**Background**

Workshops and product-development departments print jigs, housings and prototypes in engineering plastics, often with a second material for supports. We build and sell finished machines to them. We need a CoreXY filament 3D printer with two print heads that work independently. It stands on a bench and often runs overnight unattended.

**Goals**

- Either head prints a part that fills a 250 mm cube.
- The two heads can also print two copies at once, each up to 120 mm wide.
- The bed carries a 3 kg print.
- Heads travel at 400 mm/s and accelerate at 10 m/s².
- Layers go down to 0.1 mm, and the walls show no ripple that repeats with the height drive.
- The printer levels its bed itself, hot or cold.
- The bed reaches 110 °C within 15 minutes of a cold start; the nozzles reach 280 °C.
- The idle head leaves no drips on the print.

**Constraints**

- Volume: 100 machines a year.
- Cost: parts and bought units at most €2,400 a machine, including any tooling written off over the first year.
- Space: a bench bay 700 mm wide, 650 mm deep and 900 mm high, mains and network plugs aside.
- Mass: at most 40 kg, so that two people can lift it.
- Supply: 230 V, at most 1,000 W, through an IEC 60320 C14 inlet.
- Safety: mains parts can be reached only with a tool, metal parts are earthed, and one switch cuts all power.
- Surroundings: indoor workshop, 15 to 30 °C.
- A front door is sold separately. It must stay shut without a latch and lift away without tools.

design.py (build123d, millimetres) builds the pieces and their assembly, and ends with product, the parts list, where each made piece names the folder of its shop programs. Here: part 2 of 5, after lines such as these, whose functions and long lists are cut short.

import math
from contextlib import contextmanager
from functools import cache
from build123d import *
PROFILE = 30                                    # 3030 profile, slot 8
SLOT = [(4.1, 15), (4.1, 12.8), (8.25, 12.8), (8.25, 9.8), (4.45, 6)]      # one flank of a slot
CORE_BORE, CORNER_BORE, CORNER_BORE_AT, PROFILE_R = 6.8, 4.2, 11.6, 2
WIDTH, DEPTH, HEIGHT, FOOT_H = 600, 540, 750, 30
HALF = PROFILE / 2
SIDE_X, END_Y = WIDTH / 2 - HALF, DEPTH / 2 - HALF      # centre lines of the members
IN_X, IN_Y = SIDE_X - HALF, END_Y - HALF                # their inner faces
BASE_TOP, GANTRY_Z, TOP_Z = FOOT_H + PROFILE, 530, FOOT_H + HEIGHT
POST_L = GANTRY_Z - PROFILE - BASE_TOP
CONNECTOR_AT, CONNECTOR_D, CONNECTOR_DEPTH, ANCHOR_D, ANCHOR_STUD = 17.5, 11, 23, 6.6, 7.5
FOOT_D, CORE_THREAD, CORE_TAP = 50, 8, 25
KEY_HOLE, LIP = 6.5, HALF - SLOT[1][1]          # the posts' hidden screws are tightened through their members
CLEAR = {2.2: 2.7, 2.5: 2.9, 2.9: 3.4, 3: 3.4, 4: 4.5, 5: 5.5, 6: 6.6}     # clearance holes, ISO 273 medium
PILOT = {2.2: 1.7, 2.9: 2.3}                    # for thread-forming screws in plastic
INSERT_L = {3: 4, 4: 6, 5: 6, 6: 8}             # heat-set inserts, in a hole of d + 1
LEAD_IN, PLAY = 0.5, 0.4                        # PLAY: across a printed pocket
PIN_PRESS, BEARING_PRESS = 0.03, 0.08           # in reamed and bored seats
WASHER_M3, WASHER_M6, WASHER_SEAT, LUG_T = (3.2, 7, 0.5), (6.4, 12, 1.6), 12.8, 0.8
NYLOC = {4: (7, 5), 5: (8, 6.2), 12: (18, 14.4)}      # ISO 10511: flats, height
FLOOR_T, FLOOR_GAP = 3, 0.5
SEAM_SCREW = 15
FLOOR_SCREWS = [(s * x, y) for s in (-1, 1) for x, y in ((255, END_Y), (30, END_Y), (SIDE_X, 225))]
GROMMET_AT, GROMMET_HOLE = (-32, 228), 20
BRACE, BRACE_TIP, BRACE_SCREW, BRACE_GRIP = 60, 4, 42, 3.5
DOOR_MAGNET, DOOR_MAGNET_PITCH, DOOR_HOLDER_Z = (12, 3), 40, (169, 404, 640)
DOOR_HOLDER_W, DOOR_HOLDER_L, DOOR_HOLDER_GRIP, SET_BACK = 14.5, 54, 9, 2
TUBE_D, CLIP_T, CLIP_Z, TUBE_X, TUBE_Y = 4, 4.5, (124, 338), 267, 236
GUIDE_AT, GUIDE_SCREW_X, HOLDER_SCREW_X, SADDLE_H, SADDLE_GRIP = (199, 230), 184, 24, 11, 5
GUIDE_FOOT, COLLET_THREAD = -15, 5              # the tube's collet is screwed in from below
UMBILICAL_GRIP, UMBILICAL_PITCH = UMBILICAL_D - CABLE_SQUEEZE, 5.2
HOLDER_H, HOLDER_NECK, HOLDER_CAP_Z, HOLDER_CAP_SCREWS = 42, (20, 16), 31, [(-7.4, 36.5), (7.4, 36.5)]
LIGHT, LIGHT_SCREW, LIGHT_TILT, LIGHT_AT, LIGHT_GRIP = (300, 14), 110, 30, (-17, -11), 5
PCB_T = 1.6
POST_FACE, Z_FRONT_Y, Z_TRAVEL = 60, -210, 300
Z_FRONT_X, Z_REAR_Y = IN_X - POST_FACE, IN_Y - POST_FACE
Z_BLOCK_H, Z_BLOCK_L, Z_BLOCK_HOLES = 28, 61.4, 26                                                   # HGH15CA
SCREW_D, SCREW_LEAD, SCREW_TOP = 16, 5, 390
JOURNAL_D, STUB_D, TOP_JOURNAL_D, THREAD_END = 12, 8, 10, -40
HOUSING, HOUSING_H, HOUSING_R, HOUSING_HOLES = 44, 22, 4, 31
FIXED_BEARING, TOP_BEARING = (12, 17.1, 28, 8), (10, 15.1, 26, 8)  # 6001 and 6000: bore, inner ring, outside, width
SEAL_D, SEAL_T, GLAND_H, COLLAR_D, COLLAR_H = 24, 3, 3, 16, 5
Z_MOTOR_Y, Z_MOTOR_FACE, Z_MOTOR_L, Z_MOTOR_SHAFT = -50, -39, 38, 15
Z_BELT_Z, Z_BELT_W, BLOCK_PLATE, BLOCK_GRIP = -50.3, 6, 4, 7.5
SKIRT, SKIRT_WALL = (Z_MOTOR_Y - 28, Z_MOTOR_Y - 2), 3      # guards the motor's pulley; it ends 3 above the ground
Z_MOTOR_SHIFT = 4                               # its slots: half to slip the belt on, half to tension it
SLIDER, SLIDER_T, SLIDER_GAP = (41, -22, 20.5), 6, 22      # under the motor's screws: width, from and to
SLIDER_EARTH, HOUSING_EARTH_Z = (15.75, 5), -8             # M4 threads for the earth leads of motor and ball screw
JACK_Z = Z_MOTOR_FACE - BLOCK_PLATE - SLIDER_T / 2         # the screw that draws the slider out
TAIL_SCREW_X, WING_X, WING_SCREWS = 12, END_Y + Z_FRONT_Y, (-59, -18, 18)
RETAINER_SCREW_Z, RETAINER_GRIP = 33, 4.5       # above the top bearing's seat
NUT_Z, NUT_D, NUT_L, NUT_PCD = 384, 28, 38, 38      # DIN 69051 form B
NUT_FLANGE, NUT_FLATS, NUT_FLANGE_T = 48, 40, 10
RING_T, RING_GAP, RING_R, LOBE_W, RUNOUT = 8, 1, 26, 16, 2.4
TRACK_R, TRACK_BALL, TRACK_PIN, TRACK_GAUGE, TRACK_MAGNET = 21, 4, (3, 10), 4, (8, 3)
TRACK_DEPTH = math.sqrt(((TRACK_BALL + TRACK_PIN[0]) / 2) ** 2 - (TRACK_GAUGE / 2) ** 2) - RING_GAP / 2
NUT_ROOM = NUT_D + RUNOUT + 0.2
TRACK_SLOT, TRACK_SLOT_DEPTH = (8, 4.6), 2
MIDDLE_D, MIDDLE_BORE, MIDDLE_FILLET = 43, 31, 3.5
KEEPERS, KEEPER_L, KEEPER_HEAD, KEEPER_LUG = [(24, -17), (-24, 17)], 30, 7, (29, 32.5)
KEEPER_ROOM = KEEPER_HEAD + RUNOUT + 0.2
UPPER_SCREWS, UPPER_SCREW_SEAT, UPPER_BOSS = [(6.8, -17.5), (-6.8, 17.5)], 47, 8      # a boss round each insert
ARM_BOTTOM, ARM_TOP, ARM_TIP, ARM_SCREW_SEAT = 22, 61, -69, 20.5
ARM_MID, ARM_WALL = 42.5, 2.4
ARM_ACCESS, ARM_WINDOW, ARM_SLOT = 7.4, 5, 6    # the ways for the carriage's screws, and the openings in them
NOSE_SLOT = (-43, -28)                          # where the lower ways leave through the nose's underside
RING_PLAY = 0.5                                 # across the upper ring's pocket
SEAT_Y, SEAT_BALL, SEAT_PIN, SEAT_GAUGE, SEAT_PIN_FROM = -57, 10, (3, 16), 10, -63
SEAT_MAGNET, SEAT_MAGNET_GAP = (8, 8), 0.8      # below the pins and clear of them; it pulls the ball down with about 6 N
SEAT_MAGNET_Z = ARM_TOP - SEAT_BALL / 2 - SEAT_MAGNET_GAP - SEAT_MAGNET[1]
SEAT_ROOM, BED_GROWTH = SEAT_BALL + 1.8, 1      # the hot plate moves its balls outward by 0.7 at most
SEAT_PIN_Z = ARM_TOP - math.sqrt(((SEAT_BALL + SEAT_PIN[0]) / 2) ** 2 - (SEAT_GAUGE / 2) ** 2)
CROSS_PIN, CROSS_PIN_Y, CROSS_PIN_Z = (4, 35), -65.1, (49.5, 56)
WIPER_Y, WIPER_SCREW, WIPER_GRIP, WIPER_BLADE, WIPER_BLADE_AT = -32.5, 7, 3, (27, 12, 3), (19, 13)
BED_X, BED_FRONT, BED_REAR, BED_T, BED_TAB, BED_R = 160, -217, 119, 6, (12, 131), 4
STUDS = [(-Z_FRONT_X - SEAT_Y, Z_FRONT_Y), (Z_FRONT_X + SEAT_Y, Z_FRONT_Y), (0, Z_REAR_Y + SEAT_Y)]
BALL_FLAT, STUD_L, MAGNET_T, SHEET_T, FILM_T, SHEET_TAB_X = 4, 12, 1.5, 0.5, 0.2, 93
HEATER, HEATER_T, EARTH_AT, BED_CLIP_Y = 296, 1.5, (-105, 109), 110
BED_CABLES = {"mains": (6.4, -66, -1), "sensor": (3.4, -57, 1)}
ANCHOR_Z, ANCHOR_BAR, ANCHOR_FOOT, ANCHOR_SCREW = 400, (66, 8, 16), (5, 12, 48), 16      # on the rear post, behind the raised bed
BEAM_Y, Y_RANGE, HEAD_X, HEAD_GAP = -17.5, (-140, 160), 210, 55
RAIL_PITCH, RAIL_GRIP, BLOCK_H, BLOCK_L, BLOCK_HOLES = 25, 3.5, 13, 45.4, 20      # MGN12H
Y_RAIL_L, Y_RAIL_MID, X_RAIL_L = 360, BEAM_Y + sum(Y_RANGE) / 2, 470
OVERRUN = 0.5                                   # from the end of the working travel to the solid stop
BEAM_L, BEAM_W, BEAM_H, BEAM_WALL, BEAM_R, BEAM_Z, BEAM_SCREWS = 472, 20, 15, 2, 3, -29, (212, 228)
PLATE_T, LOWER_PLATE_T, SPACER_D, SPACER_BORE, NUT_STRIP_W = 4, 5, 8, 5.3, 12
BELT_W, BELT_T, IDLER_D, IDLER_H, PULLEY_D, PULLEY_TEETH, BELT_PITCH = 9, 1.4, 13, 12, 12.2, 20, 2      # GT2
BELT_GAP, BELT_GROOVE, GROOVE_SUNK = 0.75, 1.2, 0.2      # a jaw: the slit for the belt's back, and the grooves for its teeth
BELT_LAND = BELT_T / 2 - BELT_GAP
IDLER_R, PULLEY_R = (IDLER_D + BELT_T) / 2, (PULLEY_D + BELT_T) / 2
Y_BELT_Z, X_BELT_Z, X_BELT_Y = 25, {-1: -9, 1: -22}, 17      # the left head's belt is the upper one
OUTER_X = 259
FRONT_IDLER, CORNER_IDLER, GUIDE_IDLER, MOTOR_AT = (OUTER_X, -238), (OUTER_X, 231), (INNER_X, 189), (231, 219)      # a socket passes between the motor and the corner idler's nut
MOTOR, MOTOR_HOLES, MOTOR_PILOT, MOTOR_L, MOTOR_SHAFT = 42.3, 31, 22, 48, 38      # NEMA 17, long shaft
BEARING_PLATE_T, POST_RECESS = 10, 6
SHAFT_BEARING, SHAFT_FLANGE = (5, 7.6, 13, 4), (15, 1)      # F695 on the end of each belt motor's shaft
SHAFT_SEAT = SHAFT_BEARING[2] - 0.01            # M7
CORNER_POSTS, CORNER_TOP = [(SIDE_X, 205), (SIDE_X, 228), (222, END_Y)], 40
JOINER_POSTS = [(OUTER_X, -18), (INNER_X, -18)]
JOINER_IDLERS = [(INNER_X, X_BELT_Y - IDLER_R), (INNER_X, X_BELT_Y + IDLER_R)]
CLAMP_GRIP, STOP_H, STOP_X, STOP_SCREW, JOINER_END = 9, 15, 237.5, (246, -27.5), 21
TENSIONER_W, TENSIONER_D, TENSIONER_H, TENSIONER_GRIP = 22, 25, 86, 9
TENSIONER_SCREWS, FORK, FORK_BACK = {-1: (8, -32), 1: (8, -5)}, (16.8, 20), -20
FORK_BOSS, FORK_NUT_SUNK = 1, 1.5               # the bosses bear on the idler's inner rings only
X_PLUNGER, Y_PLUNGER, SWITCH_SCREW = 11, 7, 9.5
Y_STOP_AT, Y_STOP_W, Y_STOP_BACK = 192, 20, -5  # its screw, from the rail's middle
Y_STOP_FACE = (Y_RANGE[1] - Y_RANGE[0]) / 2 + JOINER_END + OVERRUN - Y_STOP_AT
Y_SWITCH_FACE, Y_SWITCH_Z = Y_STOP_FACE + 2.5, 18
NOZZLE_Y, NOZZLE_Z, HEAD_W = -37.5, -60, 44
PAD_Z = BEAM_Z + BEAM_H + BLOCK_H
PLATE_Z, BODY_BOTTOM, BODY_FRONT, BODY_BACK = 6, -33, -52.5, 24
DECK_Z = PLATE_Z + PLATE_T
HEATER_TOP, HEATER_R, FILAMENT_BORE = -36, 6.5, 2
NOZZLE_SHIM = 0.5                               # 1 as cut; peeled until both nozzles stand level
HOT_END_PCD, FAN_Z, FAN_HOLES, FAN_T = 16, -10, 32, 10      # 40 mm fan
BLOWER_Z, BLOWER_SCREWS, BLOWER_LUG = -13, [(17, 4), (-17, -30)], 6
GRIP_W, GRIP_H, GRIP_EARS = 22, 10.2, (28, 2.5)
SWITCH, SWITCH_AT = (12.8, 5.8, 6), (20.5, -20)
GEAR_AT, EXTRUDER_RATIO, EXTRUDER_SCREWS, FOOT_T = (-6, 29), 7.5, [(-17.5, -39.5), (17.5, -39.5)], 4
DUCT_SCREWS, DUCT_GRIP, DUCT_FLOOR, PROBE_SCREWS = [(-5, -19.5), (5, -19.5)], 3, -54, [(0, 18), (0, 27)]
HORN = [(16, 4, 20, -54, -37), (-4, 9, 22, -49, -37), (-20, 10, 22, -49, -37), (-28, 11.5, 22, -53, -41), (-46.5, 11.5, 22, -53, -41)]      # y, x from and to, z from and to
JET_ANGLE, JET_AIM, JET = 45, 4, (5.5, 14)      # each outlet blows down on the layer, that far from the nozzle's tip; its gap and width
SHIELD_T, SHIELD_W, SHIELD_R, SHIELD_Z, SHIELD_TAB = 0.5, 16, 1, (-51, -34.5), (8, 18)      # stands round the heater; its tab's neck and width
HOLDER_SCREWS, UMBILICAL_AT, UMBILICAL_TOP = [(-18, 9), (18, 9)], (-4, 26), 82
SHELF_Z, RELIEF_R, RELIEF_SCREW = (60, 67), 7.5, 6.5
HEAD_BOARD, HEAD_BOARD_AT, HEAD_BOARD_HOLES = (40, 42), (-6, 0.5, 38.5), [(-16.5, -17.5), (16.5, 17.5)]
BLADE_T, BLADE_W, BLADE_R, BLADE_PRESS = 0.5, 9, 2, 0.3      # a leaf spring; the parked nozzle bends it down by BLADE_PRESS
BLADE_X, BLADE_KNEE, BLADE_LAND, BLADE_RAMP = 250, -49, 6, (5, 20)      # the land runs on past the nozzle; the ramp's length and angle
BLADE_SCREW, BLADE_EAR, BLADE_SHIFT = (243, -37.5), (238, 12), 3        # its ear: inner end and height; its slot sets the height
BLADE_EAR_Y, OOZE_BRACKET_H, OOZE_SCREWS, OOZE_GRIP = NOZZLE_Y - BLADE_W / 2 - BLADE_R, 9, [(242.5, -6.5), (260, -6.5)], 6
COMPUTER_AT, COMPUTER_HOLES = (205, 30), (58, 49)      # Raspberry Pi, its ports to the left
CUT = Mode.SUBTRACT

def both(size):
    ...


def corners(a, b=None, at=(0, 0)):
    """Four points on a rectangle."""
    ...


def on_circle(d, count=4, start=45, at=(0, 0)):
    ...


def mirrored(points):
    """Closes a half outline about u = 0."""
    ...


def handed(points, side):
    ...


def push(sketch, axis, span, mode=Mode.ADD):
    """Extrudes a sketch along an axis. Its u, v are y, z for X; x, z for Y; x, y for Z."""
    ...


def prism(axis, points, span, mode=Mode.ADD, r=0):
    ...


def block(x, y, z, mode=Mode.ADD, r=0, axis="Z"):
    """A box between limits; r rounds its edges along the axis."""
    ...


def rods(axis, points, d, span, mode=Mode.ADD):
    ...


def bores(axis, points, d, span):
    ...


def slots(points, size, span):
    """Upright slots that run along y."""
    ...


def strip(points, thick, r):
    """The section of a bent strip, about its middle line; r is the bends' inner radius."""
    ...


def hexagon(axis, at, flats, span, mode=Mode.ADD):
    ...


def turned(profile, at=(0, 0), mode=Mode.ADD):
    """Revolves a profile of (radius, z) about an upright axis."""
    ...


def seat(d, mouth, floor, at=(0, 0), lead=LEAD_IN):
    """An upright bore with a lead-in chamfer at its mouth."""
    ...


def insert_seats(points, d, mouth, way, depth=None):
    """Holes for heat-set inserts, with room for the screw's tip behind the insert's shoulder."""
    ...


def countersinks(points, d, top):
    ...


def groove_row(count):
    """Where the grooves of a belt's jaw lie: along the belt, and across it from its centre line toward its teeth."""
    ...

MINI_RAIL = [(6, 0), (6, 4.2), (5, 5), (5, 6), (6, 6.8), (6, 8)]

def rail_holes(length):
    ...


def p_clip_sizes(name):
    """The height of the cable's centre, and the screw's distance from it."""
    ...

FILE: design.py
@cache
def make_stepper_driver():      # StepStick: two rows of pins, the module, and a heat sink whose fins run along x
    with BuildPart() as driver:
        for y in both(12.7):
            block(both(20.3), (y - 1.25, y + 1.25), (0, 2.5))
        block(both(20.3), both(15.2), (2.5, 2.5 + PCB_T))
        block(both(17), both(13), (2.5 + PCB_T, 6))
        for k in range(-2, 3):
            block(both(17), (3 * k - 0.5, 3 * k + 0.5), (6, 17))
    return driver.part


@cache
def make_computer():      # origin in the middle of its holes
    with BuildPart() as computer:
        block((-32.5, 52.5), both(56), (0, PCB_T), r=3)
        for y in (-19, -1, 18):
            block((35, 54), (y - 7, y + 7), (PCB_T, 16))
        block((-25, 25), (22, 27), (PCB_T, 10))
        block((-10, 5), (-3, 12), (PCB_T, 9))
        block((-26, -17), (-29, -22), (PCB_T, 4.8))
        bores("Z", corners(*COMPUTER_HOLES), 2.75, (0, PCB_T))
    return computer.part


# ======== Frame
def profile_section():
    outline, face = [], [(HALF, HALF)] + mirrored(SLOT)
    for _ in range(4):
        outline += face
        face = [(-y, x) for x, y in face]
    with BuildSketch() as section:
        Polygon(*outline, align=None)
        fillet(section.vertices().filter_by(lambda v: abs(v.X) == abs(v.Y)), PROFILE_R)
        Circle(CORE_BORE / 2, mode=CUT)
        with Locations(*corners(2 * CORNER_BORE_AT)):
            Circle(CORNER_BORE / 2, mode=CUT)
    return section.sketch


def make_profile(length, tapped_ends=(), key_holes=()):
    """Runs along z. Its core is tapped, or else it has a hole for a connector at each end, open toward +x."""
    with BuildPart() as member:
        extrude(profile_section(), amount=length)
        for z in tapped_ends:
            bores("Z", [(0, 0)], CORE_THREAD, (z - CORE_TAP, z + CORE_TAP))
        if not tapped_ends:
            bores("X", [(0, CONNECTOR_AT), (0, length - CONNECTOR_AT)], CONNECTOR_D, (HALF - CONNECTOR_DEPTH, HALF))
        for z in key_holes:
            bores("Y", [(0, z)], KEY_HOLE, both(PROFILE))
    return member.part


@cache
def make_upright():
    return make_profile(HEIGHT, tapped_ends=[0])


@cache
def make_cross_member():
    return make_profile(2 * IN_X)


@cache
def make_rear_member():
    return make_profile(2 * IN_X, key_holes=[IN_X])


@cache
def make_side_member():
    return make_profile(2 * IN_Y, key_holes=[IN_Y + Z_FRONT_Y])


@cache
def make_top_side_member():
    return make_profile(2 * IN_Y)


@cache
def make_z_post():
    return make_profile(POST_L, tapped_ends=[0, POST_L])


def floor_holes(screws, end):
    """Holes of the Z drives and of the seam."""
    bores("Z", screws, COLLAR_D + 2, (0, FLOOR_T))
    bores("Z", [p for at in screws for p in corners(HOUSING_HOLES, at=at)], CLEAR[5], (0, FLOOR_T))
    bores("Z", [(x, end * SEAM_SCREW) for x in (-SIDE_X, 0, SIDE_X)], CLEAR[6], (0, FLOOR_T))


@cache
def make_front_floor():
    with BuildPart() as floor:
        notch_x, notch_y = IN_X - FLOOR_GAP, Z_FRONT_Y + HALF + FLOOR_GAP
        prism("Z", mirrored([(notch_x, -DEPTH / 2), (notch_x, notch_y), (WIDTH / 2, notch_y), (WIDTH / 2, -FLOOR_GAP / 2)]), (0, FLOOR_T), r=1)
        floor_holes([(x, Z_FRONT_Y) for x in (-Z_FRONT_X, Z_FRONT_X)], -1)
        bores("Z", [(s * (IN_X - BRACE_SCREW), -END_Y) for s in (-1, 1)], CLEAR[6], (0, FLOOR_T))
    return floor.part


@cache
def make_rear_floor():
    with BuildPart() as floor:
        notch_x, notch_y, post = IN_X - FLOOR_GAP, IN_Y - FLOOR_GAP, HALF + FLOOR_GAP
        prism("Z", mirrored([(WIDTH / 2, FLOOR_GAP / 2), (WIDTH / 2, notch_y), (notch_x, notch_y), (notch_x, DEPTH / 2), (post, DEPTH / 2), (post, notch_y)]), (0, FLOOR_T), r=1)
        floor_holes([(0, Z_REAR_Y)], 1)
        bores("Z", FLOOR_SCREWS, CLEAR[6], (0, FLOOR_T))
        bores("Z", [GROMMET_AT], GROMMET_HOLE, (0, FLOOR_T))
    return floor.part


@cache
def make_seam_strap():
    with BuildPart() as strap:
        block(both(60), both(4 * SEAM_SCREW), (0, FLOOR_T), r=5)
        bores("Z", [(0, -SEAM_SCREW), (0, SEAM_SCREW)], CLEAR[6], (0, FLOOR_T))
    return strap.part


@cache
def make_corner_brace():      # its corner is on the origin
    with BuildPart() as brace:
        prism("Z", [(0, 0), (BRACE, 0), (BRACE, BRACE_TIP), (BRACE_TIP, BRACE), (0, BRACE)], both(PROFILE))
        for axis in "XY":
            bores(axis, [(BRACE_SCREW, 0)], CLEAR[6], (0, BRACE))
            bores(axis, [(BRACE_SCREW, 0)], WASHER_SEAT, (BRACE_GRIP, BRACE))
    return brace.part


@cache
def make_magnet_holder():      # x = 0 lies on the upright, y = 0 on its slot
    front, back = SET_BACK - HALF, 6
    with BuildPart() as holder:
        end = DOOR_HOLDER_L / 2 + 1
        prism("Y", [(0, -end), (DOOR_HOLDER_W - 5, -end), (DOOR_HOLDER_W, 5 - end), (DOOR_HOLDER_W, end - 5), (DOOR_HOLDER_W - 5, end), (0, end)], (front, back))
        bores("Y", [(DOOR_HOLDER_W / 2, z) for z in both(DOOR_MAGNET_PITCH)], DOOR_MAGNET[0] + PLAY, (front, front + DOOR_MAGNET[1]))
        bores("X", [(0, 0)], CLEAR[5], (0, DOOR_HOLDER_W))
        bores("X", [(0, 0)], 9.5, (DOOR_HOLDER_GRIP, DOOR_HOLDER_W))
    return holder.part


@cache
def make_tube_clip():      # y = 0 lies on the upright, the eye toward -x
    eye = (TUBE_X - SIDE_X, TUBE_Y - IN_Y)
    with BuildPart() as clip:
        prism("Y", [(eye[0], -10), (7, -10), (13, -4), (13, 4), (7, 10), (eye[0], 10)], (-CLIP_T, 0))
        block((eye[0] - 4, eye[0] + 4), (2 * eye[1], 0), both(20), r=2)
        bores("Z", [eye], TUBE_D + 0.6, both(20))
        bores("Y", [(0, 0)], CLEAR[6], (-CLIP_T, 0))
    return clip.part


def make_tube_guide(side):      # lies on the rear member, in the frame's x and y
    x, y = GUIDE_AT
    with BuildPart() as guide:
        block((side * 170, side * (x + 8)), (IN_Y - 4, DEPTH / 2 - 2), (0, SADDLE_H), r=2)
        prism("Y", handed([(x + 8, SADDLE_H), (x - 13, SADDLE_H), (x - 13, 0), (x - 6.5, GUIDE_FOOT), (x + 6.5, GUIDE_FOOT), (x + 8, 0)], side), (y - 6, y + 6))
        block((side * (x - 13), side * (x + 8)), (y, IN_Y), (0, SADDLE_H))
        seat(TUBE_D + 1, SADDLE_H, GUIDE_FOOT, (side * x, y), 1.2)
        bores("Z", [(side * x, y)], 7, (GUIDE_FOOT, GUIDE_FOOT + INSERT_L[6]))
        bores("Z", [(side * GUIDE_SCREW_X, END_Y)], CLEAR[5], (0, SADDLE_H))
        bores("Z", [(side * GUIDE_SCREW_X, END_Y)], 9.5, (SADDLE_GRIP, SADDLE_H))
    return guide.part


@cache
def make_left_tube_guide():
    return make_tube_guide(-1)


@cache
def make_right_tube_guide():
    return make_tube_guide(1)


def umbilical_pair():
    """Room for both umbilicals in the neck of the cable holder."""
    with BuildSketch() as room:
        SlotCenterToCenter(UMBILICAL_PITCH, UMBILICAL_GRIP)
    push(room.sketch, "Z", (HOLDER_CAP_Z, HOLDER_H), CUT)


@cache
def make_cable_holder():      # both umbilicals are laid in from behind, and rise through its neck
    (width, depth), cap = HOLDER_NECK, (HOLDER_CAP_Z, HOLDER_H)
    with BuildPart() as holder:
        block(both(66), both(PROFILE - 2), (0, SADDLE_H), r=3)
        prism("Y", mirrored([(19, SADDLE_H), (width / 2, 23), (width / 2, HOLDER_H)]), both(depth))
        prism("X", [(-3.5, HOLDER_CAP_Z), (-3.5, 22), (8, 2), (HALF, 2), (HALF, HOLDER_CAP_Z)], both(13), CUT)
        block(both(width), (0, depth), cap, CUT)
        umbilical_pair()
        bores("Y", HOLDER_CAP_SCREWS, PILOT[2.2], (-6.5, 0))
        screws = [(-HOLDER_SCREW_X, 0), (HOLDER_SCREW_X, 0)]
        bores("Z", screws, CLEAR[5], (0, SADDLE_H))
        bores("Z", screws, 9.5, (SADDLE_GRIP, SADDLE_H))
    return holder.part


@cache
def make_holder_cap():      # clamps both umbilicals
    width, depth = HOLDER_NECK
    with BuildPart() as cap:
        block(both(width), (0, depth / 2), (HOLDER_CAP_Z + PLAY / 2, HOLDER_H))
        umbilical_pair()
        bores("Y", HOLDER_CAP_SCREWS, CLEAR[2.2], (0, depth))
    return cap.part


def bed_clip_screw(name):
    _, x, side = BED_CABLES[name]
    return x + side * p_clip_sizes(name)[1]


@cache
def make_cable_anchor():      # holds the fixed end of the bed's loop away from the rear post; origin on the post's axis
    (length, thick, high), (grip, width, foot) = ANCHOR_BAR, ANCHOR_FOOT
    front, screws = -thick / 2, [(bed_clip_screw(name), 0) for name in BED_CABLES]
    with BuildPart() as anchor:
        block((-HALF - grip, -HALF), both(width), both(foot), r=3, axis="X")
        block((-HALF - length, -HALF), both(thick), both(high), r=3, axis="Y")
        prism("Z", [(-HALF - grip, v) for v in both(width)] + [(-HALF - 25, v) for v in both(thick)[::-1]], both(high))
        bores("X", [(0, -ANCHOR_SCREW), (0, ANCHOR_SCREW)], CLEAR[5], (-HALF - grip, -HALF))
        bores("Y", screws, 5, (front, front + INSERT_L[4]))
        bores("Y", screws, CLEAR[4], both(thick))
    return anchor.part


def light_plane():
    """The light bar's back, on a bracket of the right side."""
    tilt = math.radians(LIGHT_TILT)
    return Plane((LIGHT_AT[0], 0, LIGHT_AT[1]), x_dir=(0, 1, 0), z_dir=(-math.sin(tilt), 0, -math.cos(tilt)))


@cache
def make_light_bracket():      # hangs under z = 0
    plane = light_plane()
    edges = [plane.from_local_coords((0, v, 0)) for v in both(LIGHT[1])]
    inner, outer = sorted((p.X, p.Z) for p in edges)
    with BuildPart() as bracket:
        prism("Y", [(10, 0), (inner[0] + 4, 0), inner, outer, (-6, -LIGHT_GRIP), (10, -LIGHT_GRIP)], both(20))
        bores("Z", [(0, 0)], CLEAR[5], (-LIGHT_GRIP, 0))
        with BuildSketch(plane):
            Circle(PILOT[2.9] / 2)
        extrude(amount=-9, mode=CUT)
    return bracket.part


def make_board(size, holes, d):
    with BuildPart() as board:
        block(both(size[0]), both(size[1]), (0, PCB_T))
        bores("Z", holes, d, (0, PCB_T))
    return board.part


LIGHT_HOLES = [(-LIGHT_SCREW, 0), (LIGHT_SCREW, 0)]


@cache
def make_light_bar():
    return make_board(LIGHT, LIGHT_HOLES, 3.2)


# ======== Z drive
def make_z_block(wing):
    """Carries motor and bearing housing. wing: the side that reaches under the front member, or 0."""
    under, bottom = -PROFILE, Z_MOTOR_FACE - BLOCK_PLATE
    motor, tower = (0, Z_MOTOR_Y), HOUSING + 6
    screws = [(x, POST_FACE + HALF) for x in (-TAIL_SCREW_X, TAIL_SCREW_X)] + [(wing * WING_X, y) for y in WING_SCREWS if wing]
    with BuildPart() as z_block:
        block(both(tower), both(tower), (bottom, 6 - HOUSING_H), r=6)
        block(both(tower), (SKIRT[0], 0), (bottom, Z_MOTOR_FACE), r=4)
        block(both(tower), SKIRT, (3 - BASE_TOP, bottom), r=4)
        block(both(tower - 2 * SKIRT_WALL), (SKIRT[0] + SKIRT_WALL, 0), (-BASE_TOP, bottom), CUT, r=2)
        block(both(44), (0, POST_FACE + 27), (bottom, under), r=6)
        for s in (-1, 1):      # ribs beside the motor
            prism("X", [(-18, bottom), (-18, -22), (-28, -22), (Z_MOTOR_Y - 18, Z_MOTOR_FACE), (Z_MOTOR_Y - 18, bottom)], (s * 22, s * tower / 2))
        if wing:
            block((wing * 22, wing * (WING_X + 10)), (WING_SCREWS[0] - 12, WING_SCREWS[-1] + 14), (bottom, under), r=4)
            for y in WING_SCREWS:
                turned([(0, bottom), (10, bottom), (10, bottom - 2), (7.5, bottom - 5), (0, bottom - 5)], (wing * WING_X - wing * 0.5, y))
        block(both(HOUSING + PLAY), both(HOUSING + PLAY), (-HOUSING_H, 0), CUT, r=HOUSING_R)
        seat(27, bottom, 0)      # room for the locknut's socket
        for points, d in (([motor], MOTOR_PILOT + PLAY), (corners(MOTOR_HOLES, at=motor), CLEAR[3])):
            slots(points, (d + Z_MOTOR_SHIFT, d), (bottom, Z_MOTOR_FACE))
        bores("Y", [(0, JACK_Z)], CLEAR[3], (SKIRT[0], SKIRT[0] + SKIRT_WALL))
        insert_seats(corners(HOUSING_HOLES), 5, -HOUSING_H, -1)
        bores("Z", screws, CLEAR[6], (bottom - 5, under))
        bores("Z", screws, WASHER_SEAT, (bottom - 5, under - BLOCK_GRIP))
    return z_block.part


@cache
def make_left_z_block():
    return make_z_block(-1)


@cache
def make_right_z_block():
    return make_z_block(1)


@cache
def make_rear_z_block():
    return make_z_block(0)


@cache
def make_motor_slider():      # spreads the load of the Z motor's screws; the belt leaves by its open end. Origin on the motor
    width, front, rear = SLIDER
    with BuildPart() as slider:
        block(both(width), (front, rear), both(SLIDER_T), r=3)
        slots([(0, rear)], (2 * rear + SLIDER_GAP, SLIDER_GAP), both(SLIDER_T))
        bores("Z", corners(MOTOR_HOLES), CLEAR[3], both(SLIDER_T))
        bores("Y", [(0, 0)], 3, (front, 0))      # M3
        bores("Z", [(s * SLIDER_EARTH[0], SLIDER_EARTH[1]) for s in (-1, 1)], 4, both(SLIDER_T))      # M4, for the earth lead on either side
    return slider.part


HOUSING_SEAT = GLAND_H + 2 * FIXED_BEARING[3]


@cache
def make_bearing_housing():
    with BuildPart() as housing:
        block(both(HOUSING), both(HOUSING), (-HOUSING_H, 0), r=HOUSING_R)
        bores("Z", [(0, 0)], SEAL_D, (-HOUSING_H, 0))
        seat(FIXED_BEARING[2], 0, -HOUSING_SEAT)
        bores("Z", corners(HOUSING_HOLES), CLEAR[5], (-HOUSING_H, 0))
        bores("X", [(0, HOUSING_EARTH_Z)], 4, (HOUSING / 2 - 5.5, HOUSING / 2))      # M4
    return housing.part


def make_bush(bore, outside, length, edge=0.3):
    """A turned sleeve with chamfered ends."""
    r = outside / 2
    with BuildPart() as bush:
        turned([(bore / 2, 0), (r - edge, 0), (r, edge), (r, length - edge), (r - edge, length), (bore / 2, length)])
    return bush.part


GLAND, COLLAR = (SEAL_D, FIXED_BEARING[2] - 0.1, GLAND_H), (JOURNAL_D + 0.1, COLLAR_D, COLLAR_H)


@cache
def make_bearing_gland():
    return make_bush(*GLAND)


@cache
def make_bearing_collar():
    return make_bush(*COLLAR)


@cache
def make_top_retainer():      # z = 0 is the bearing's seat
    top = TOP_BEARING[3]
    with BuildPart() as retainer:
        rods("Z", [(0, 0)], TOP_BEARING[2] + 6, (-1.5, top))
        prism("X", [(8, -1.5), (20, -1.5), (35.5, 14), (POST_FACE, 14), (POST_FACE, 42), (POST_FACE - RETAINER_GRIP, 42), (POST_FACE - RETAINER_GRIP, 26),
                    (POST_FACE - 7, 24), (33, 24), (16, top), (8, top)], both(18))
        seat(TOP_BEARING[2] - BEARING_PRESS, top, 0)
        bores("Z", [(0, 0)], TOP_BEARING[2] - 4, (-1.5, 0))
        bores("Y", [(0, RETAINER_SCREW_Z)], CLEAR[6], (POST_FACE - 7, POST_FACE))
    return retainer.part


# ======== Floating coupling and arm
def track(axis, face, way, through=False):
    """Two ball tracks on one diameter: a pocket for each ball, over two pins in reamed holes."""
    with BuildSketch() as pockets:
        with PolarLocations(TRACK_R, 2, 90 * (axis == "Y")):
            SlotOverall(*TRACK_SLOT)
    push(pockets.sketch, "Z", (face, face + way * TRACK_SLOT_DEPTH), CUT)
    d, floor = TRACK_PIN[0] - PIN_PRESS, 0 if through else RING_R - TRACK_PIN[1]
    for s in (-1, 1):
        bores(axis, [(u, face + way * TRACK_DEPTH) for u in both(TRACK_GAUGE)], d, (s * floor, s * RING_R))


def track_points(axis):
    return on_circle(2 * TRACK_R, 2, 90 * (axis == "Y"))


@cache
def make_lower_ring():
    with BuildPart() as ring:
        rods("Z", [(0, 0)], 2 * RING_R, (0, RING_T))
        rods("Z", KEEPERS, 10.5, (0, RING_T))
        seat(NUT_D + PLAY, 0, RING_T)
        track("X", RING_T, -1)
        bores("Z", track_points("X"), TRACK_MAGNET[0] + PLAY, (0, TRACK_MAGNET[1]))
        insert_seats(on_circle(NUT_PCD), 5, 0, 1)
        insert_seats(KEEPERS, 3, RING_T, -1, RING_T)
    return ring.part


def middle_ring_outline():
    with BuildSketch() as outline:
        Circle(MIDDLE_D / 2)
        RectangleRounded(2 * RING_R, LOBE_W, 1.5)
        RectangleRounded(LOBE_W, 2 * RING_R, 1.5)
        fillet(outline.vertices().filter_by(lambda v: abs(math.hypot(v.X, v.Y) - MIDDLE_D / 2) < 0.01), MIDDLE_FILLET)
    return outline.sketch


@cache
def make_middle_ring():
    with BuildPart() as ring:
        push(middle_ring_outline(), "Z", (0, RING_T))
        bores("Z", [(0, 0)], MIDDLE_BORE, (0, RING_T))
        track("X", 0, 1, through=True)
        track("Y", RING_T, -1, through=True)
    return ring.part


def upper_ring_body(span, play=0, mode=Mode.ADD):
    rods("Z", [(0, 0)], MIDDLE_D + play, span, mode)
    block(both(LOBE_W + play), both(2 * RING_R + play), span, mode, r=1.5)
    rods("Z", UPPER_SCREWS, UPPER_BOSS + play, span, mode)


@cache
def make_upper_ring():
    with BuildPart() as ring:
        upper_ring_body((0, RING_T))
        seat(NUT_ROOM, 0, RING_T)
        track("Y", 0, 1)
        bores("Z", track_points("Y"), TRACK_MAGNET[0] + PLAY, (RING_T - TRACK_MAGNET[1], RING_T))
        insert_seats(UPPER_SCREWS, 3, RING_T, -1, 5.5)
    return ring.part


ARM_FACE, RING_TOP, ARM_SCREWS = POST_FACE - Z_BLOCK_H, 3 * RING_T + 2 * RING_GAP, corners(Z_BLOCK_HOLES, at=(0, ARM_MID))
ARM_PLAN = [(15, ARM_TIP), (18, ARM_TIP + 1.5), (18, -34), (23.5, -22), (23.5, 17), (18.5, 26), (18.5, ARM_FACE)]


def arm_room():
    """The hollow inside the arm, between the bosses of its screws; the powder leaves by the ball screw's bore."""
    w = ARM_WALL
    with BuildPart() as room:
        prism("Z", mirrored([(x - w, max(-52, min(y, ARM_FACE - 4))) for x, y in ARM_PLAN[1:]]), (ARM_BOTTOM + w, ARM_TOP - w))
        prism("X", [(-24, ARM_BOTTOM), (-24, ARM_BOTTOM + 3), (-52, 39.5), (-52, ARM_BOTTOM)], both(50), CUT)
        block(both(50), both(2 * (RING_R + w)), (ARM_BOTTOM, RING_TOP + w), CUT)
        block(both(SEAT_GAUGE + 7), (-52, SEAT_PIN_FROM + SEAT_PIN[1] + 2), (SEAT_MAGNET_Z - 2, ARM_TOP), CUT)
        bores("Y", ARM_SCREWS, 10.4, (ARM_SCREW_SEAT, ARM_FACE))
        bores("Z", KEEPERS, KEEPER_ROOM + 3, (ARM_BOTTOM, ARM_TOP))
        bores("Z", UPPER_SCREWS, 9, (ARM_BOTTOM, ARM_TOP))
        bores("Z", [(0, WIPER_Y + s * WIPER_SCREW) for s in (-1, 1)], 6.5, (ARM_TOP - 13, ARM_TOP))
    return room.part.solids().sort_by(SortBy.VOLUME)[-1]


def arm_windows():
    """Where the ways for the carriage's screws graze the ring's seat, the nose's underside, the lower cross pin and the ring's screws, they are opened right through."""
    ways, (low, high) = both(Z_BLOCK_HOLES), (ARM_MID + z for z in both(Z_BLOCK_HOLES))
    with BuildPart() as windows:
        for x in ways:
            block([x + u for u in both(ARM_SLOT)], both(MIDDLE_D), (RING_TOP, low))
        rods("Z", [(0, 0)], MIDDLE_D + RING_PLAY, (RING_TOP, low), Mode.INTERSECT)
        for x in ways:
            block([x + u for u in both(ARM_SLOT)], NOSE_SLOT, (ARM_BOTTOM, low + ARM_SLOT))
        rods("Z", [(x, CROSS_PIN_Y) for x in ways], ARM_WINDOW, (CROSS_PIN_Z[0], high))
        for x, y in UPPER_SCREWS:
            block((x, math.copysign(ways[1], x)), [y + v for v in both(ARM_WINDOW)], [high + w for w in both(ARM_SLOT)])
    return windows.part

@cache
def make_z_arm():
    room, windows = arm_room(), arm_windows()
    with BuildPart() as arm:
        prism("Z", mirrored(ARM_PLAN), (ARM_BOTTOM, ARM_TOP))
        chamfer(arm.edges().group_by(Axis.Z)[-1].filter_by(lambda e: ARM_TIP + 1.5 < e.center().Y < ARM_FACE), 2)
        prism("X", [(-24, ARM_BOTTOM), (ARM_TIP + 5, 43), (ARM_TIP, 48), (ARM_TIP - 1, 48), (ARM_TIP - 1, ARM_BOTTOM)], both(50), CUT)      # the nose's underside
        add(room, mode=CUT)
        bores("Z", KEEPERS, KEEPER_ROOM, (KEEPER_LUG[1], ARM_TOP))
        rods("Z", KEEPERS, KEEPER_ROOM, KEEPER_LUG)
        bores("Z", KEEPERS, 3 + RUNOUT + 0.2, (ARM_BOTTOM, ARM_TOP))
        upper_ring_body((ARM_BOTTOM, RING_TOP), RING_PLAY, CUT)
        seat(NUT_ROOM, RING_TOP, NUT_L - NUT_FLANGE_T + 2)
        bores("Z", [(0, 0)], SCREW_D + 4, (RING_TOP, ARM_TOP))
        bores("Y", ARM_SCREWS, CLEAR[4], (ARM_SCREW_SEAT, ARM_FACE))
        bores("Y", ARM_SCREWS, ARM_ACCESS, (ARM_TIP, ARM_SCREW_SEAT))
        add(windows, mode=CUT)
        bores("Z", UPPER_SCREWS, CLEAR[3], (RING_TOP, ARM_TOP))
        bores("Z", UPPER_SCREWS, 6, (UPPER_SCREW_SEAT, ARM_TOP))
        with Locations((0, SEAT_Y, ARM_TOP), (0, SEAT_Y + BED_GROWTH, ARM_TOP)):      # the bed's seat
            Sphere(SEAT_ROOM / 2, mode=CUT)
        bores("Y", [(x, SEAT_PIN_Z) for x in both(SEAT_GAUGE)], SEAT_PIN[0] - PIN_PRESS, (ARM_TIP, SEAT_PIN_FROM + SEAT_PIN[1]))
        bores("Z", [(0, SEAT_Y)], SEAT_MAGNET[0] + PLAY, (SEAT_MAGNET_Z, ARM_TOP))
        bores("X", [(CROSS_PIN_Y, z) for z in CROSS_PIN_Z], CROSS_PIN[0] - PIN_PRESS, both(50))
        bores("Z", [(0, WIPER_Y + s * WIPER_SCREW) for s in (-1, 1)], PILOT[2.9], (ARM_TOP - 11, ARM_TOP))
    return arm.part


@cache
def make_wiper_mount():
    (length, _, thick), (y, z) = WIPER_BLADE, WIPER_BLADE_AT
    with BuildPart() as mount:
        prism("X", [(-7, 0), (y + 4, 0), (y + 4, z + 5), (y - 4, z + 5), (y - 4, z), (-7, 4)], both(length + 3))
        block(both(length - 0.2), (y - 0.4 * thick, y + 0.4 * thick), (z, z + 5), CUT)      # squeezes the blade by a fifth
        screws = [(-WIPER_SCREW, 0), (WIPER_SCREW, 0)]
        bores("Z", screws, CLEAR[2.9], (0, z))
        bores("Z", screws, 6.4, (WIPER_GRIP, z))
    return mount.part


@cache
def make_wiper_blade():
    with BuildPart() as blade:
        block(both(WIPER_BLADE[0]), (0, WIPER_BLADE[1]), (0, WIPER_BLADE[2]))
    return blade.part


# ======== Bed
def bed_outline():
    tab_x, tab_y = BED_TAB
    with BuildSketch() as outline:
        Polygon(*mirrored([(BED_X, BED_FRONT), (BED_X, BED_REAR), (tab_x + 6, BED_REAR), (tab_x, tab_y)]), align=None)
        fillet(outline.vertices().filter_by(lambda v: abs(v.X) != tab_x + 6), BED_R)
        fillet(outline.vertices().filter_by(lambda v: abs(v.X) == tab_x + 6), 2 * BED_R)
    return outline.sketch


BED_TAPS = [EARTH_AT] + [(bed_clip_screw(name), BED_CLIP_Y) for name in BED_CABLES]


@cache
def make_bed_plate():
    with BuildPart() as plate:
        push(bed_outline(), "Z", (0, BED_T))
        bores("Z", STUDS, CLEAR[4], (0, BED_T))
        countersinks(STUDS, 4, BED_T)
        bores("Z", BED_TAPS, 4, (0, BED_T))      # M4
    return plate.part


def sheet_outline(tabs):
    x, front, rear, cut = BED_X - 1, BED_FRONT + 1, BED_REAR - 2, 19
    tab = [(SHEET_TAB_X - 14, front), (SHEET_TAB_X - 9, front - 5), (SHEET_TAB_X + 9, front - 5), (SHEET_TAB_X + 14, front)] if tabs else []
    return mirrored(tab + [(x - cut, front), (x, front + cut), (x, rear)])


@cache
def make_magnet_layer():
    with BuildPart() as layer:
        prism("Z", sheet_outline(False), (0, MAGNET_T), r=2)
    return layer.part


@cache
def make_print_sheet():
    with BuildPart() as sheet:
        prism("Z", sheet_outline(True), (0, SHEET_T), r=2)
    return sheet.part


@cache
def make_print_film():      # the surface that the print sticks to
    with BuildPart() as film:
        prism("Z", sheet_outline(True), (0, FILM_T), r=2)
    return film.part


BED_SPACER = (CLEAR[4], SPACER_D, STUD_L)


@cache
def make_bed_spacer():
    return make_bush(*BED_SPACER)


# ======== Gantry. Flat plates are drawn for the right side and turned over for the left
@cache
def make_spacer(length):
    return make_bush(SPACER_BORE, SPACER_D, length)


CORNER_PLATE = [(208, 193), (232, 193), (238, 180), (256, 180), (268, 195), (299, 195), (299, IN_Y - 1.5), (IN_X - 1.5, IN_Y - 1.5), (IN_X - 1.5, 268), (208, 268)]


@cache
def make_motor_plate(thick=PLATE_T, post_hole=SPACER_BORE):
    with BuildPart() as plate:
        prism("Z", CORNER_PLATE, both(thick), r=3)
        bores("Z", [MOTOR_AT], MOTOR_PILOT + 0.5, both(thick))
        bores("Z", corners(MOTOR_HOLES, at=MOTOR_AT), CLEAR[3], both(thick))
        bores("Z", CORNER_POSTS, SPACER_BORE, both(thick))
        bores("Z", [CORNER_IDLER, GUIDE_IDLER], post_hole, both(thick))
    return plate.part


def make_lower_motor_plate():
    return make_motor_plate(LOWER_PLATE_T, 5)      # M5


def make_bearing_plate(side):
    """Lies between the two motors of a corner, and carries a bearing for the end of each shaft."""
    posts, thick = handed(CORNER_POSTS, side), (0, BEARING_PLATE_T)
    with BuildPart() as plate:
        prism("Z", handed(CORNER_PLATE, side)[::side], thick, r=3)
        seat(SHAFT_SEAT, BEARING_PLATE_T, 0, handed([MOTOR_AT], side)[0], 0.3)
        bores("Z", posts + handed([CORNER_IDLER, GUIDE_IDLER], side), SPACER_BORE, thick)
        for post in posts:      # the tall spacers stand in these
            seat(SPACER_D + 0.2, BEARING_PLATE_T, BEARING_PLATE_T - POST_RECESS, post, 0.3)
    return plate.part


@cache
def make_left_bearing_plate():
    return make_bearing_plate(-1)


@cache
def make_right_bearing_plate():
    return make_bearing_plate(1)


Y_CARRIAGE_SCREWS = corners(BLOCK_HOLES, at=(SIDE_X, 0))


@cache
def make_upper_joiner():
    with BuildPart() as plate:
        end = JOINER_END
        prism("Z", [(238, -33), (268, -33), (272, -end), (WIDTH / 2, -end), (WIDTH / 2, end), (268, end), (254, 32), (238, 32)], both(PLATE_T), r=3)
        bores("Z", Y_CARRIAGE_SCREWS + [STOP_SCREW], CLEAR[3], both(PLATE_T))
        bores("Z", JOINER_POSTS + JOINER_IDLERS, SPACER_BORE, both(PLATE_T))
    return plate.part


@cache
def make_lower_joiner():
    with BuildPart() as plate:
        half = BEAM_W / 2
        prism("Z", [(204, -half), (236, -half), (236, -26), (268, -26), (268, -6), (253, 32), (236, 32), (236, half), (204, half)], both(PLATE_T), r=3)
        bores("Z", [(x, 0) for x in BEAM_SCREWS], CLEAR[4], both(PLATE_T))
        bores("Z", JOINER_POSTS + JOINER_IDLERS, 5, both(PLATE_T))      # M5, with a jam nut below
        bores("Z", OOZE_SCREWS, 3, both(PLATE_T))                       # M3
    return plate.part


X_RAIL_SCREWS = rail_holes(X_RAIL_L)[::2]
JOINER_SCREWS = [s * x for s in (-1, 1) for x in BEAM_SCREWS]


@cache
def make_x_beam():
    with BuildPart() as beam:
        block(both(BEAM_L), both(BEAM_W), (0, BEAM_H), r=BEAM_R, axis="X")
        block(both(BEAM_L), both(BEAM_W - 2 * BEAM_WALL), (BEAM_WALL, BEAM_H - BEAM_WALL), CUT, r=BEAM_R - BEAM_WALL, axis="X")
        bores("Z", [(x, 0) for x in X_RAIL_SCREWS], CLEAR[3], (BEAM_H - BEAM_WALL, BEAM_H))
        bores("Z", [(x, 0) for x in JOINER_SCREWS], CLEAR[4], (0, BEAM_WALL))
    return beam.part


def make_nut_strip(screws, d):
    """Lies inside the beam, whose wall is too thin for a thread."""
    with BuildPart() as strip:
        block((min(screws) - NUT_STRIP_W / 2, max(screws) + NUT_STRIP_W / 2), both(NUT_STRIP_W), (0, PLATE_T), r=2)
        bores("Z", [(x, 0) for x in screws], d, (0, PLATE_T))
    return strip.part


@cache
def make_rail_nut_strip():
    return make_nut_strip(X_RAIL_SCREWS, 3)


@cache
def make_joiner_nut_strip():
    return make_nut_strip(BEAM_SCREWS, 4)


@cache
def make_belt_clamp():      # origin on the Y carriage's centre, the jaw toward -x
    belt_x, belt_z, high = OUTER_X + IDLER_R - SIDE_X, Y_BELT_Z - BLOCK_H - PLATE_T, 20
    with BuildPart() as clamp:
        prism("X", mirrored([(20, 0), (20, high - 4), (16, high)]), (-14, 14))
        block((belt_x - 6, -14), both(25), (0, high))
        slit = (belt_z - BELT_W / 2 - 0.2, high)
        block((belt_x + BELT_LAND, belt_x + BELT_T / 2), both(25), slit, CUT)
        bores("Z", [(belt_x - v, u) for u, v in groove_row(12)], BELT_GROOVE, slit)      # six teeth of each end
        bores("Z", corners(BLOCK_HOLES), CLEAR[3], (0, high))
        bores("Z", corners(BLOCK_HOLES), 6, (CLAMP_GRIP, high))
    return clamp.part


@cache
def make_x_stop():
    """The head's switch meets its face, and the head itself its pad. The posts' spacers pass through it, so it isn't clamped. Turned over for the left"""
    pad = HEAD_X + HEAD_W / 2 + OVERRUN
    with BuildPart() as stop:
        prism("Z", [(pad, -32), (268, -32), (268, -11.5), (STOP_X, -11.5), (STOP_X, -25), (pad, -25)], both(STOP_H), r=1)
        bores("Z", JOINER_POSTS, SPACER_D + PLAY, both(STOP_H))
        bores("Z", [STOP_SCREW], PILOT[2.9], both(STOP_H))
    return stop.part


@cache
def make_y_stop():      # straddles the end of a Y rail and meets the upper joiner; one of the four carries the switch. Origin on its screw
    face, back, top = Y_STOP_FACE, Y_STOP_BACK, BLOCK_H + PLATE_T
    clear = face + BLOCK_L / 2 - JOINER_END + 1      # of the carriage's end seal
    with BuildPart() as stop:
        prism("X", [(clear, 0), (8, 0), (8, SADDLE_GRIP), (back, SADDLE_GRIP), (back, top), (face, top), (face, BLOCK_H), (clear, BLOCK_H)], both(Y_STOP_W))
        block(both(2 * MINI_RAIL[0][0] + PLAY), (face, Y_RAIL_L / 2 - Y_STOP_AT + PLAY), (0, MINI_RAIL[-1][1] + PLAY / 2), CUT)
        block(both(SWITCH[1] + PLAY), (face, back), (Y_SWITCH_Z - SWITCH[2], top), CUT)
        bores("Z", [(0, Y_SWITCH_FACE + SWITCH_SCREW)], PILOT[2.2], (0, top))
        bores("Z", [(0, 0)], CLEAR[5], (0, SADDLE_GRIP))
    return stop.part


def make_ooze_bracket(side):
    top, (x, z), inner = BEAM_Z - PLATE_T, BLADE_SCREW, BLADE_EAR[0] - 1
    span, screws, step = (top - OOZE_BRACKET_H, top), handed(OOZE_SCREWS, side), NOZZLE_Y + BLADE_W / 2 + 2.5
    with BuildPart() as bracket:
        prism("Z", handed([(inner, BLADE_EAR_Y), (BLADE_X, BLADE_EAR_Y), (BLADE_X, step), (268, step), (268, -1), (inner, -1)], side)[::side], span, r=BLADE_R + 0.2)
        bores("Z", handed(JOINER_POSTS, side), 10.4, span)      # room for the jam nuts
        bores("Z", screws, CLEAR[3], span)
        bores("Z", screws, 6.2, (span[0], top - OOZE_GRIP))
        bores("Y", [(side * x, z)], 4, (BLADE_EAR_Y, BLADE_EAR_Y + INSERT_L[3]))
        bores("Y", [(side * x, z)], CLEAR[3], (BLADE_EAR_Y, BLADE_EAR_Y + INSERT_L[3] + 3))
    return bracket.part


@cache
def make_left_ooze_bracket():
    return make_ooze_bracket(-1)


@cache
def make_right_ooze_bracket():
    return make_ooze_bracket(1)


def blade_line():
    """The middle of the ooze blade's strip, in x and z: leg, slope, land and ramp."""
    x, z, (ramp, angle) = BLADE_X + BLADE_T / 2, NOZZLE_Z + BLADE_PRESS - BLADE_T / 2, BLADE_RAMP
    land, slope = HEAD_X - BLADE_LAND, math.radians(angle)
    return [(x, BLADE_SCREW[1] + BLADE_EAR[1] / 2), (x, BLADE_KNEE), (x - (BLADE_KNEE - z), z), (land, z), (land - ramp * math.cos(slope), z - ramp * math.sin(slope))]


def make_ooze_blade(side):
    """Its leg lies on the bracket's side and its ear on the bracket's front, so it can slide up and down but not turn."""
    (x, z), front, leg = BLADE_SCREW, BLADE_EAR_Y - BLADE_T / 2, BLADE_X + BLADE_T / 2
    with BuildPart() as blade:
        push(strip(handed(blade_line(), side), BLADE_T, BLADE_R), "Y", [NOZZLE_Y + v for v in both(BLADE_W)])
        push(strip(handed([(leg, NOZZLE_Y), (leg, front), (BLADE_EAR[0], front)], side), BLADE_T, BLADE_R), "Z", [z + v for v in both(BLADE_EAR[1])])
        with BuildSketch() as slot:
            with Locations((side * x, z)):
                SlotCenterToCenter(BLADE_SHIFT, CLEAR[3], rotation=90)
        push(slot.sketch, "Y", (BLADE_EAR_Y - BLADE_T, BLADE_EAR_Y), CUT)
    return blade.part


@cache
def make_left_ooze_blade():
    return make_ooze_blade(-1)


@cache
def make_right_ooze_blade():
    return make_ooze_blade(1)


def make_tensioner(side):      # in the frame's x and y
    front, x = SET_BACK - DEPTH / 2, side * OUTER_X
    inner, back = side * (IN_X - TENSIONER_W), front + TENSIONER_D
    with BuildPart() as tensioner:
        block((inner, side * IN_X), (front, back), both(TENSIONER_H), r=2.5, axis="Y")
        for z in (Y_BELT_Z, X_BELT_Z[side]):
            width, high = FORK[0] + PLAY, FORK[1] + PLAY
            block((x - width / 2, x + width / 2), (front + 6, back), (z - high / 2, z + high / 2), CUT)
            block((x - 5.2, x + 5.2), (back - 4.5, back), (z - 17, z + 13.5), CUT)      # the idler's screw and nut come in here
            bores("Y", [(x, z)], CLEAR[4], (front, back))
        screws = [(-END_Y, z) for z in TENSIONER_SCREWS[side]]
        bores("X", screws, CLEAR[5], (inner, side * IN_X))
        bores("X", screws, 9.2, (inner, side * (IN_X - TENSIONER_GRIP)))
    return tensioner.part


@cache
def make_left_tensioner():
    return make_tensioner(-1)


@cache
def make_right_tensioner():
    return make_tensioner(1)


@cache
def make_idler_fork():      # origin in the idler's centre
    width, high = FORK
    with BuildPart() as fork:
        prism("Z", mirrored([(width / 2, FORK_BACK), (width / 2, 2), (4, 6.5)]), both(high))
        block(both(width), (-9, 7), both(IDLER_H + 2 * FORK_BOSS), CUT)
        ring, face = SHAFT_BEARING[1] / 2, IDLER_H / 2
        for s in (-1, 1):
            turned([(0, s * face), (ring, s * face), (ring + FORK_BOSS, s * (face + FORK_BOSS)), (0, s * (face + FORK_BOSS))])
        hexagon("Z", (0, 0), NYLOC[5][0] + PLAY, (-high / 2, FORK_NUT_SUNK - high / 2), CUT)
        bores("Z", [(0, 0)], SPACER_BORE, both(high))
        bores("Y", [(0, 0)], 5, (FORK_BACK, FORK_BACK + INSERT_L[4]))
        bores("Y", [(0, 0)], CLEAR[4], (FORK_BACK, -9))
    return fork.part


# ======== Head
HOT_END_SCREWS = on_circle(HOT_END_PCD, at=(0, NOZZLE_Y))
HEAD_PLATE = mirrored([(11, -49), (11, -43.5), (HEAD_W / 2, -43.5), (HEAD_W / 2, 15)])


def make_head_body(side):
    """Straddles the beam: a cage for the hot end in front, the belt wall behind. Its own belt ends in a jaw; the other runs through."""
    x, fan_screws = both(HEAD_W), corners(FAN_HOLES, at=(0, FAN_Z))
    with BuildPart() as body:
        prism("X", [(BODY_FRONT, BODY_BOTTOM), (-14.5, BODY_BOTTOM), (-14.5, PAD_Z), (14, PAD_Z), (14, BODY_BOTTOM), (BODY_BACK, BODY_BOTTOM),
                    (BODY_BACK, DECK_Z), (BODY_FRONT, DECK_Z)], x)
        chamfer(body.edges().filter_by(Axis.Z).group_by(Axis.Y)[0], 1.5)
        prism("Z", mirrored([(11.3, -49.3), (11.3, -43.8), (HEAD_W, -43.8), (HEAD_W, 15.3)]), (PLATE_Z, DECK_Z), CUT)      # locates the plate
        seat(23, BODY_BOTTOM, PLATE_Z, (0, NOZZLE_Y))
        bores("Y", [(0, FAN_Z - 1)], 29, (BODY_FRONT, NOZZLE_Y))
        block(x, (-38, -18), (-22, -4), CUT, r=4, axis="X")      # the cooling air leaves here
        bores("Y", fan_screws, PILOT[2.9], (BODY_FRONT, BODY_FRONT + 7.5))
        bores("Z", corners(BLOCK_HOLES), CLEAR[3], (PAD_Z, PLATE_Z))
        bores("Z", EXTRUDER_SCREWS + HOLDER_SCREWS, CLEAR[3], (PLATE_Z - 2, PLATE_Z))
        own, other = ((z - GRIP_H / 2, z + GRIP_H / 2) for z in (X_BELT_Z[side], X_BELT_Z[-side]))
        for span in (own, other):
            block(x, (X_BELT_Y - 1.5, X_BELT_Y + 1.5), span, CUT)
        block(both(GRIP_W), (X_BELT_Y - 1.5, X_BELT_Y + BELT_LAND), own)
        bores("Z", [(u, X_BELT_Y - v) for u, v in groove_row(10)], BELT_GROOVE, own)      # the belt's teeth face the front
        block(both(GRIP_W), (X_BELT_Y + BELT_LAND, BODY_BACK), own, CUT)
        block(both(GRIP_EARS[0]), (BODY_BACK - GRIP_EARS[1], BODY_BACK), own, CUT)
        (switch_x, y), (length, width, high) = SWITCH_AT, SWITCH      # the homing switch is pushed back against its pocket's end
        block((side * (switch_x - length), side * (switch_x + PLAY)), (y - (width + PLAY) / 2, y + (width + PLAY) / 2), (PLATE_Z - high, PLATE_Z), CUT)
        block((side * switch_x, side * HEAD_W), (y - 1.6, y + 1.6), (PLATE_Z - high + 1.2, PLATE_Z), CUT)
        bores("Y", BLOWER_SCREWS, PILOT[2.9], (BODY_BACK - 7.6, BODY_BACK))
        bores("Z", DUCT_SCREWS, PILOT[2.9], (BODY_BOTTOM, BODY_BOTTOM + 8))
    return body.part


@cache
def make_left_head_body():
    return make_head_body(-1)


@cache
def make_right_head_body():
    return make_head_body(1)


@cache
def make_head_plate():
    with BuildPart() as plate:
        prism("Z", HEAD_PLATE, (0, PLATE_T), r=1)
        seat(FILAMENT_BORE, PLATE_T, 0, (0, NOZZLE_Y), 2 * LEAD_IN)
        bores("Z", HOT_END_SCREWS + corners(BLOCK_HOLES), CLEAR[3], (0, PLATE_T))
        countersinks(HOT_END_SCREWS + corners(BLOCK_HOLES), 3, PLATE_T)
        bores("Z", EXTRUDER_SCREWS + HOLDER_SCREWS, 3, (0, PLATE_T))      # M3
    return plate.part


@cache
def make_nozzle_shim():      # between plate and heat sink
    with BuildPart() as shim:      # cut from laminated shim stock, which peels in leaves of 0.05
        block(both(19), both(19), (0, NOZZLE_SHIM), r=6)
        bores("Z", on_circle(HOT_END_PCD) + [(0, 0)], CLEAR[3], (0, NOZZLE_SHIM))
    return shim.part


@cache
def make_belt_grip():
    """Keeps both ends of the head's belt in the body's grooves; the blower shuts it in. Origin on the belt"""
    with BuildPart() as grip:
        z = both(GRIP_H - PLAY)
        block(both(GRIP_W - PLAY), (BELT_T / 2, BODY_BACK - X_BELT_Y), z)
        block(both(GRIP_EARS[0] - PLAY), (BODY_BACK - X_BELT_Y - GRIP_EARS[1], BODY_BACK - X_BELT_Y), z)
    return grip.part


@cache
def make_heat_shield():
    """Keeps the heater's glow off the nylon. Its seam is in front; its tab lies between the head body and the duct."""
    half, tab, (neck, width) = SHIELD_W / 2, BODY_BOTTOM - SHIELD_T / 2, SHIELD_TAB
    front, rear, screw_y = NOZZLE_Y - half, NOZZLE_Y + half, DUCT_SCREWS[0][1]
    with BuildPart() as shield:
        push(strip(mirrored([(1, front), (half, front), (half, rear)]), SHIELD_T, SHIELD_R), "Z", SHIELD_Z)
        push(strip([(rear, SHIELD_Z[0] + 5), (rear, tab), (screw_y, tab)], SHIELD_T, SHIELD_R), "X", both(neck))
        block(both(width), [screw_y + v for v in both(8)], (BODY_BOTTOM - SHIELD_T, BODY_BOTTOM), r=1)
        bores("Z", DUCT_SCREWS, CLEAR[2.9], (BODY_BOTTOM - SHIELD_T, BODY_BOTTOM))
        block((half - 1, half + 1), [NOZZLE_Y + v for v in both(4)], (-41, SHIELD_Z[1]), CUT)      # the heater's lead leaves here
    return shield.part


def horn(side, wall=0, mode=Mode.ADD):
    """One arm of the duct, or with a wall the room inside it."""
    sections = []
    for k, (y, x0, x1, z0, z1) in enumerate(HORN):
        y += wall * (4 if k == 0 else k == len(HORN) - 1)
        with BuildSketch(Plane.XZ.offset(-y)) as section:
            with Locations((side * (x0 + x1) / 2, (z0 + z1) / 2)):
                RectangleRounded(x1 - x0 - 2 * wall, z1 - z0 - 2 * wall, 3 - wall)
        sections.append(section.sketch.face())
    loft(sections, ruled=True, mode=mode)


def along_jet(side, *points):
    """x and z of points given along a jet, from where it meets the layer, and across it."""
    cos, sin = math.cos(math.radians(JET_ANGLE)), math.sin(math.radians(JET_ANGLE))
    return handed([(JET_AIM + along * cos - across * sin, NOZZLE_Z + along * sin + across * cos) for along, across in points], side)[::side]


@cache
def make_fan_duct():
    wall, back, gap = 1.3, BODY_BACK + 23, JET[0] / 2
    spout = [(7, -gap - wall), (19, -gap - wall), (19, gap + wall), (12, gap + wall), (12, gap), (7, -gap)]
    with BuildPart() as duct:
        prism("X", [(14, DUCT_FLOOR - 0.01), (back - 6, DUCT_FLOOR - 0.01), (back, DUCT_FLOOR + 6), (back, BODY_BOTTOM), (14, BODY_BOTTOM)], both(42))
        block(both(40), (-24, -15), (BODY_BOTTOM - 6, BODY_BOTTOM - SHIELD_T))      # bridge to the head's cage, under the heat shield's tab
        for side in (-1, 1):
            horn(side)
            prism("Y", along_jet(side, *spout), [NOZZLE_Y + v for v in both(JET[1] + 2 * wall)])
        prism("X", [(16, DUCT_FLOOR + wall), (back - 7, DUCT_FLOOR + wall), (back - 2, DUCT_FLOOR + 7), (back - 2, BODY_BOTTOM - 2), (16, BODY_BOTTOM - 2)], both(38), CUT)
        block(both(24), (BODY_BACK + 2, BODY_BACK + 18), (BODY_BOTTOM - 3, BODY_BOTTOM), CUT)      # inlet
        prism("Z", mirrored([(4, 15), (4, 29), (1, 34)]), (DUCT_FLOOR, DUCT_FLOOR + 10))           # splitter
        for side in (-1, 1):
            horn(side, wall, CUT)
            prism("Y", along_jet(side, (5, -gap), (16, -gap), (16, gap), (5, gap)), [NOZZLE_Y + v for v in both(JET[1])], CUT)      # outlet
        bores("Z", DUCT_SCREWS, CLEAR[2.9], (BODY_BOTTOM - 6, BODY_BOTTOM))
        bores("Z", DUCT_SCREWS, 6.2, (BODY_BOTTOM - 6, BODY_BOTTOM - DUCT_GRIP))
        bores("Z", PROBE_SCREWS, PILOT[2.2], (DUCT_FLOOR - 1, DUCT_FLOOR + 7))
    return duct.part


def head_board_screws():
    """x and z on the head; the board faces the rear."""
    return [(HEAD_BOARD_AT[0] - u, HEAD_BOARD_AT[2] + v) for u, v in HEAD_BOARD_HOLES]


RELIEF_SCREWS = [(UMBILICAL_AT[0] + s * RELIEF_SCREW, sum(SHELF_Z) / 2) for s in (-1, 1)]
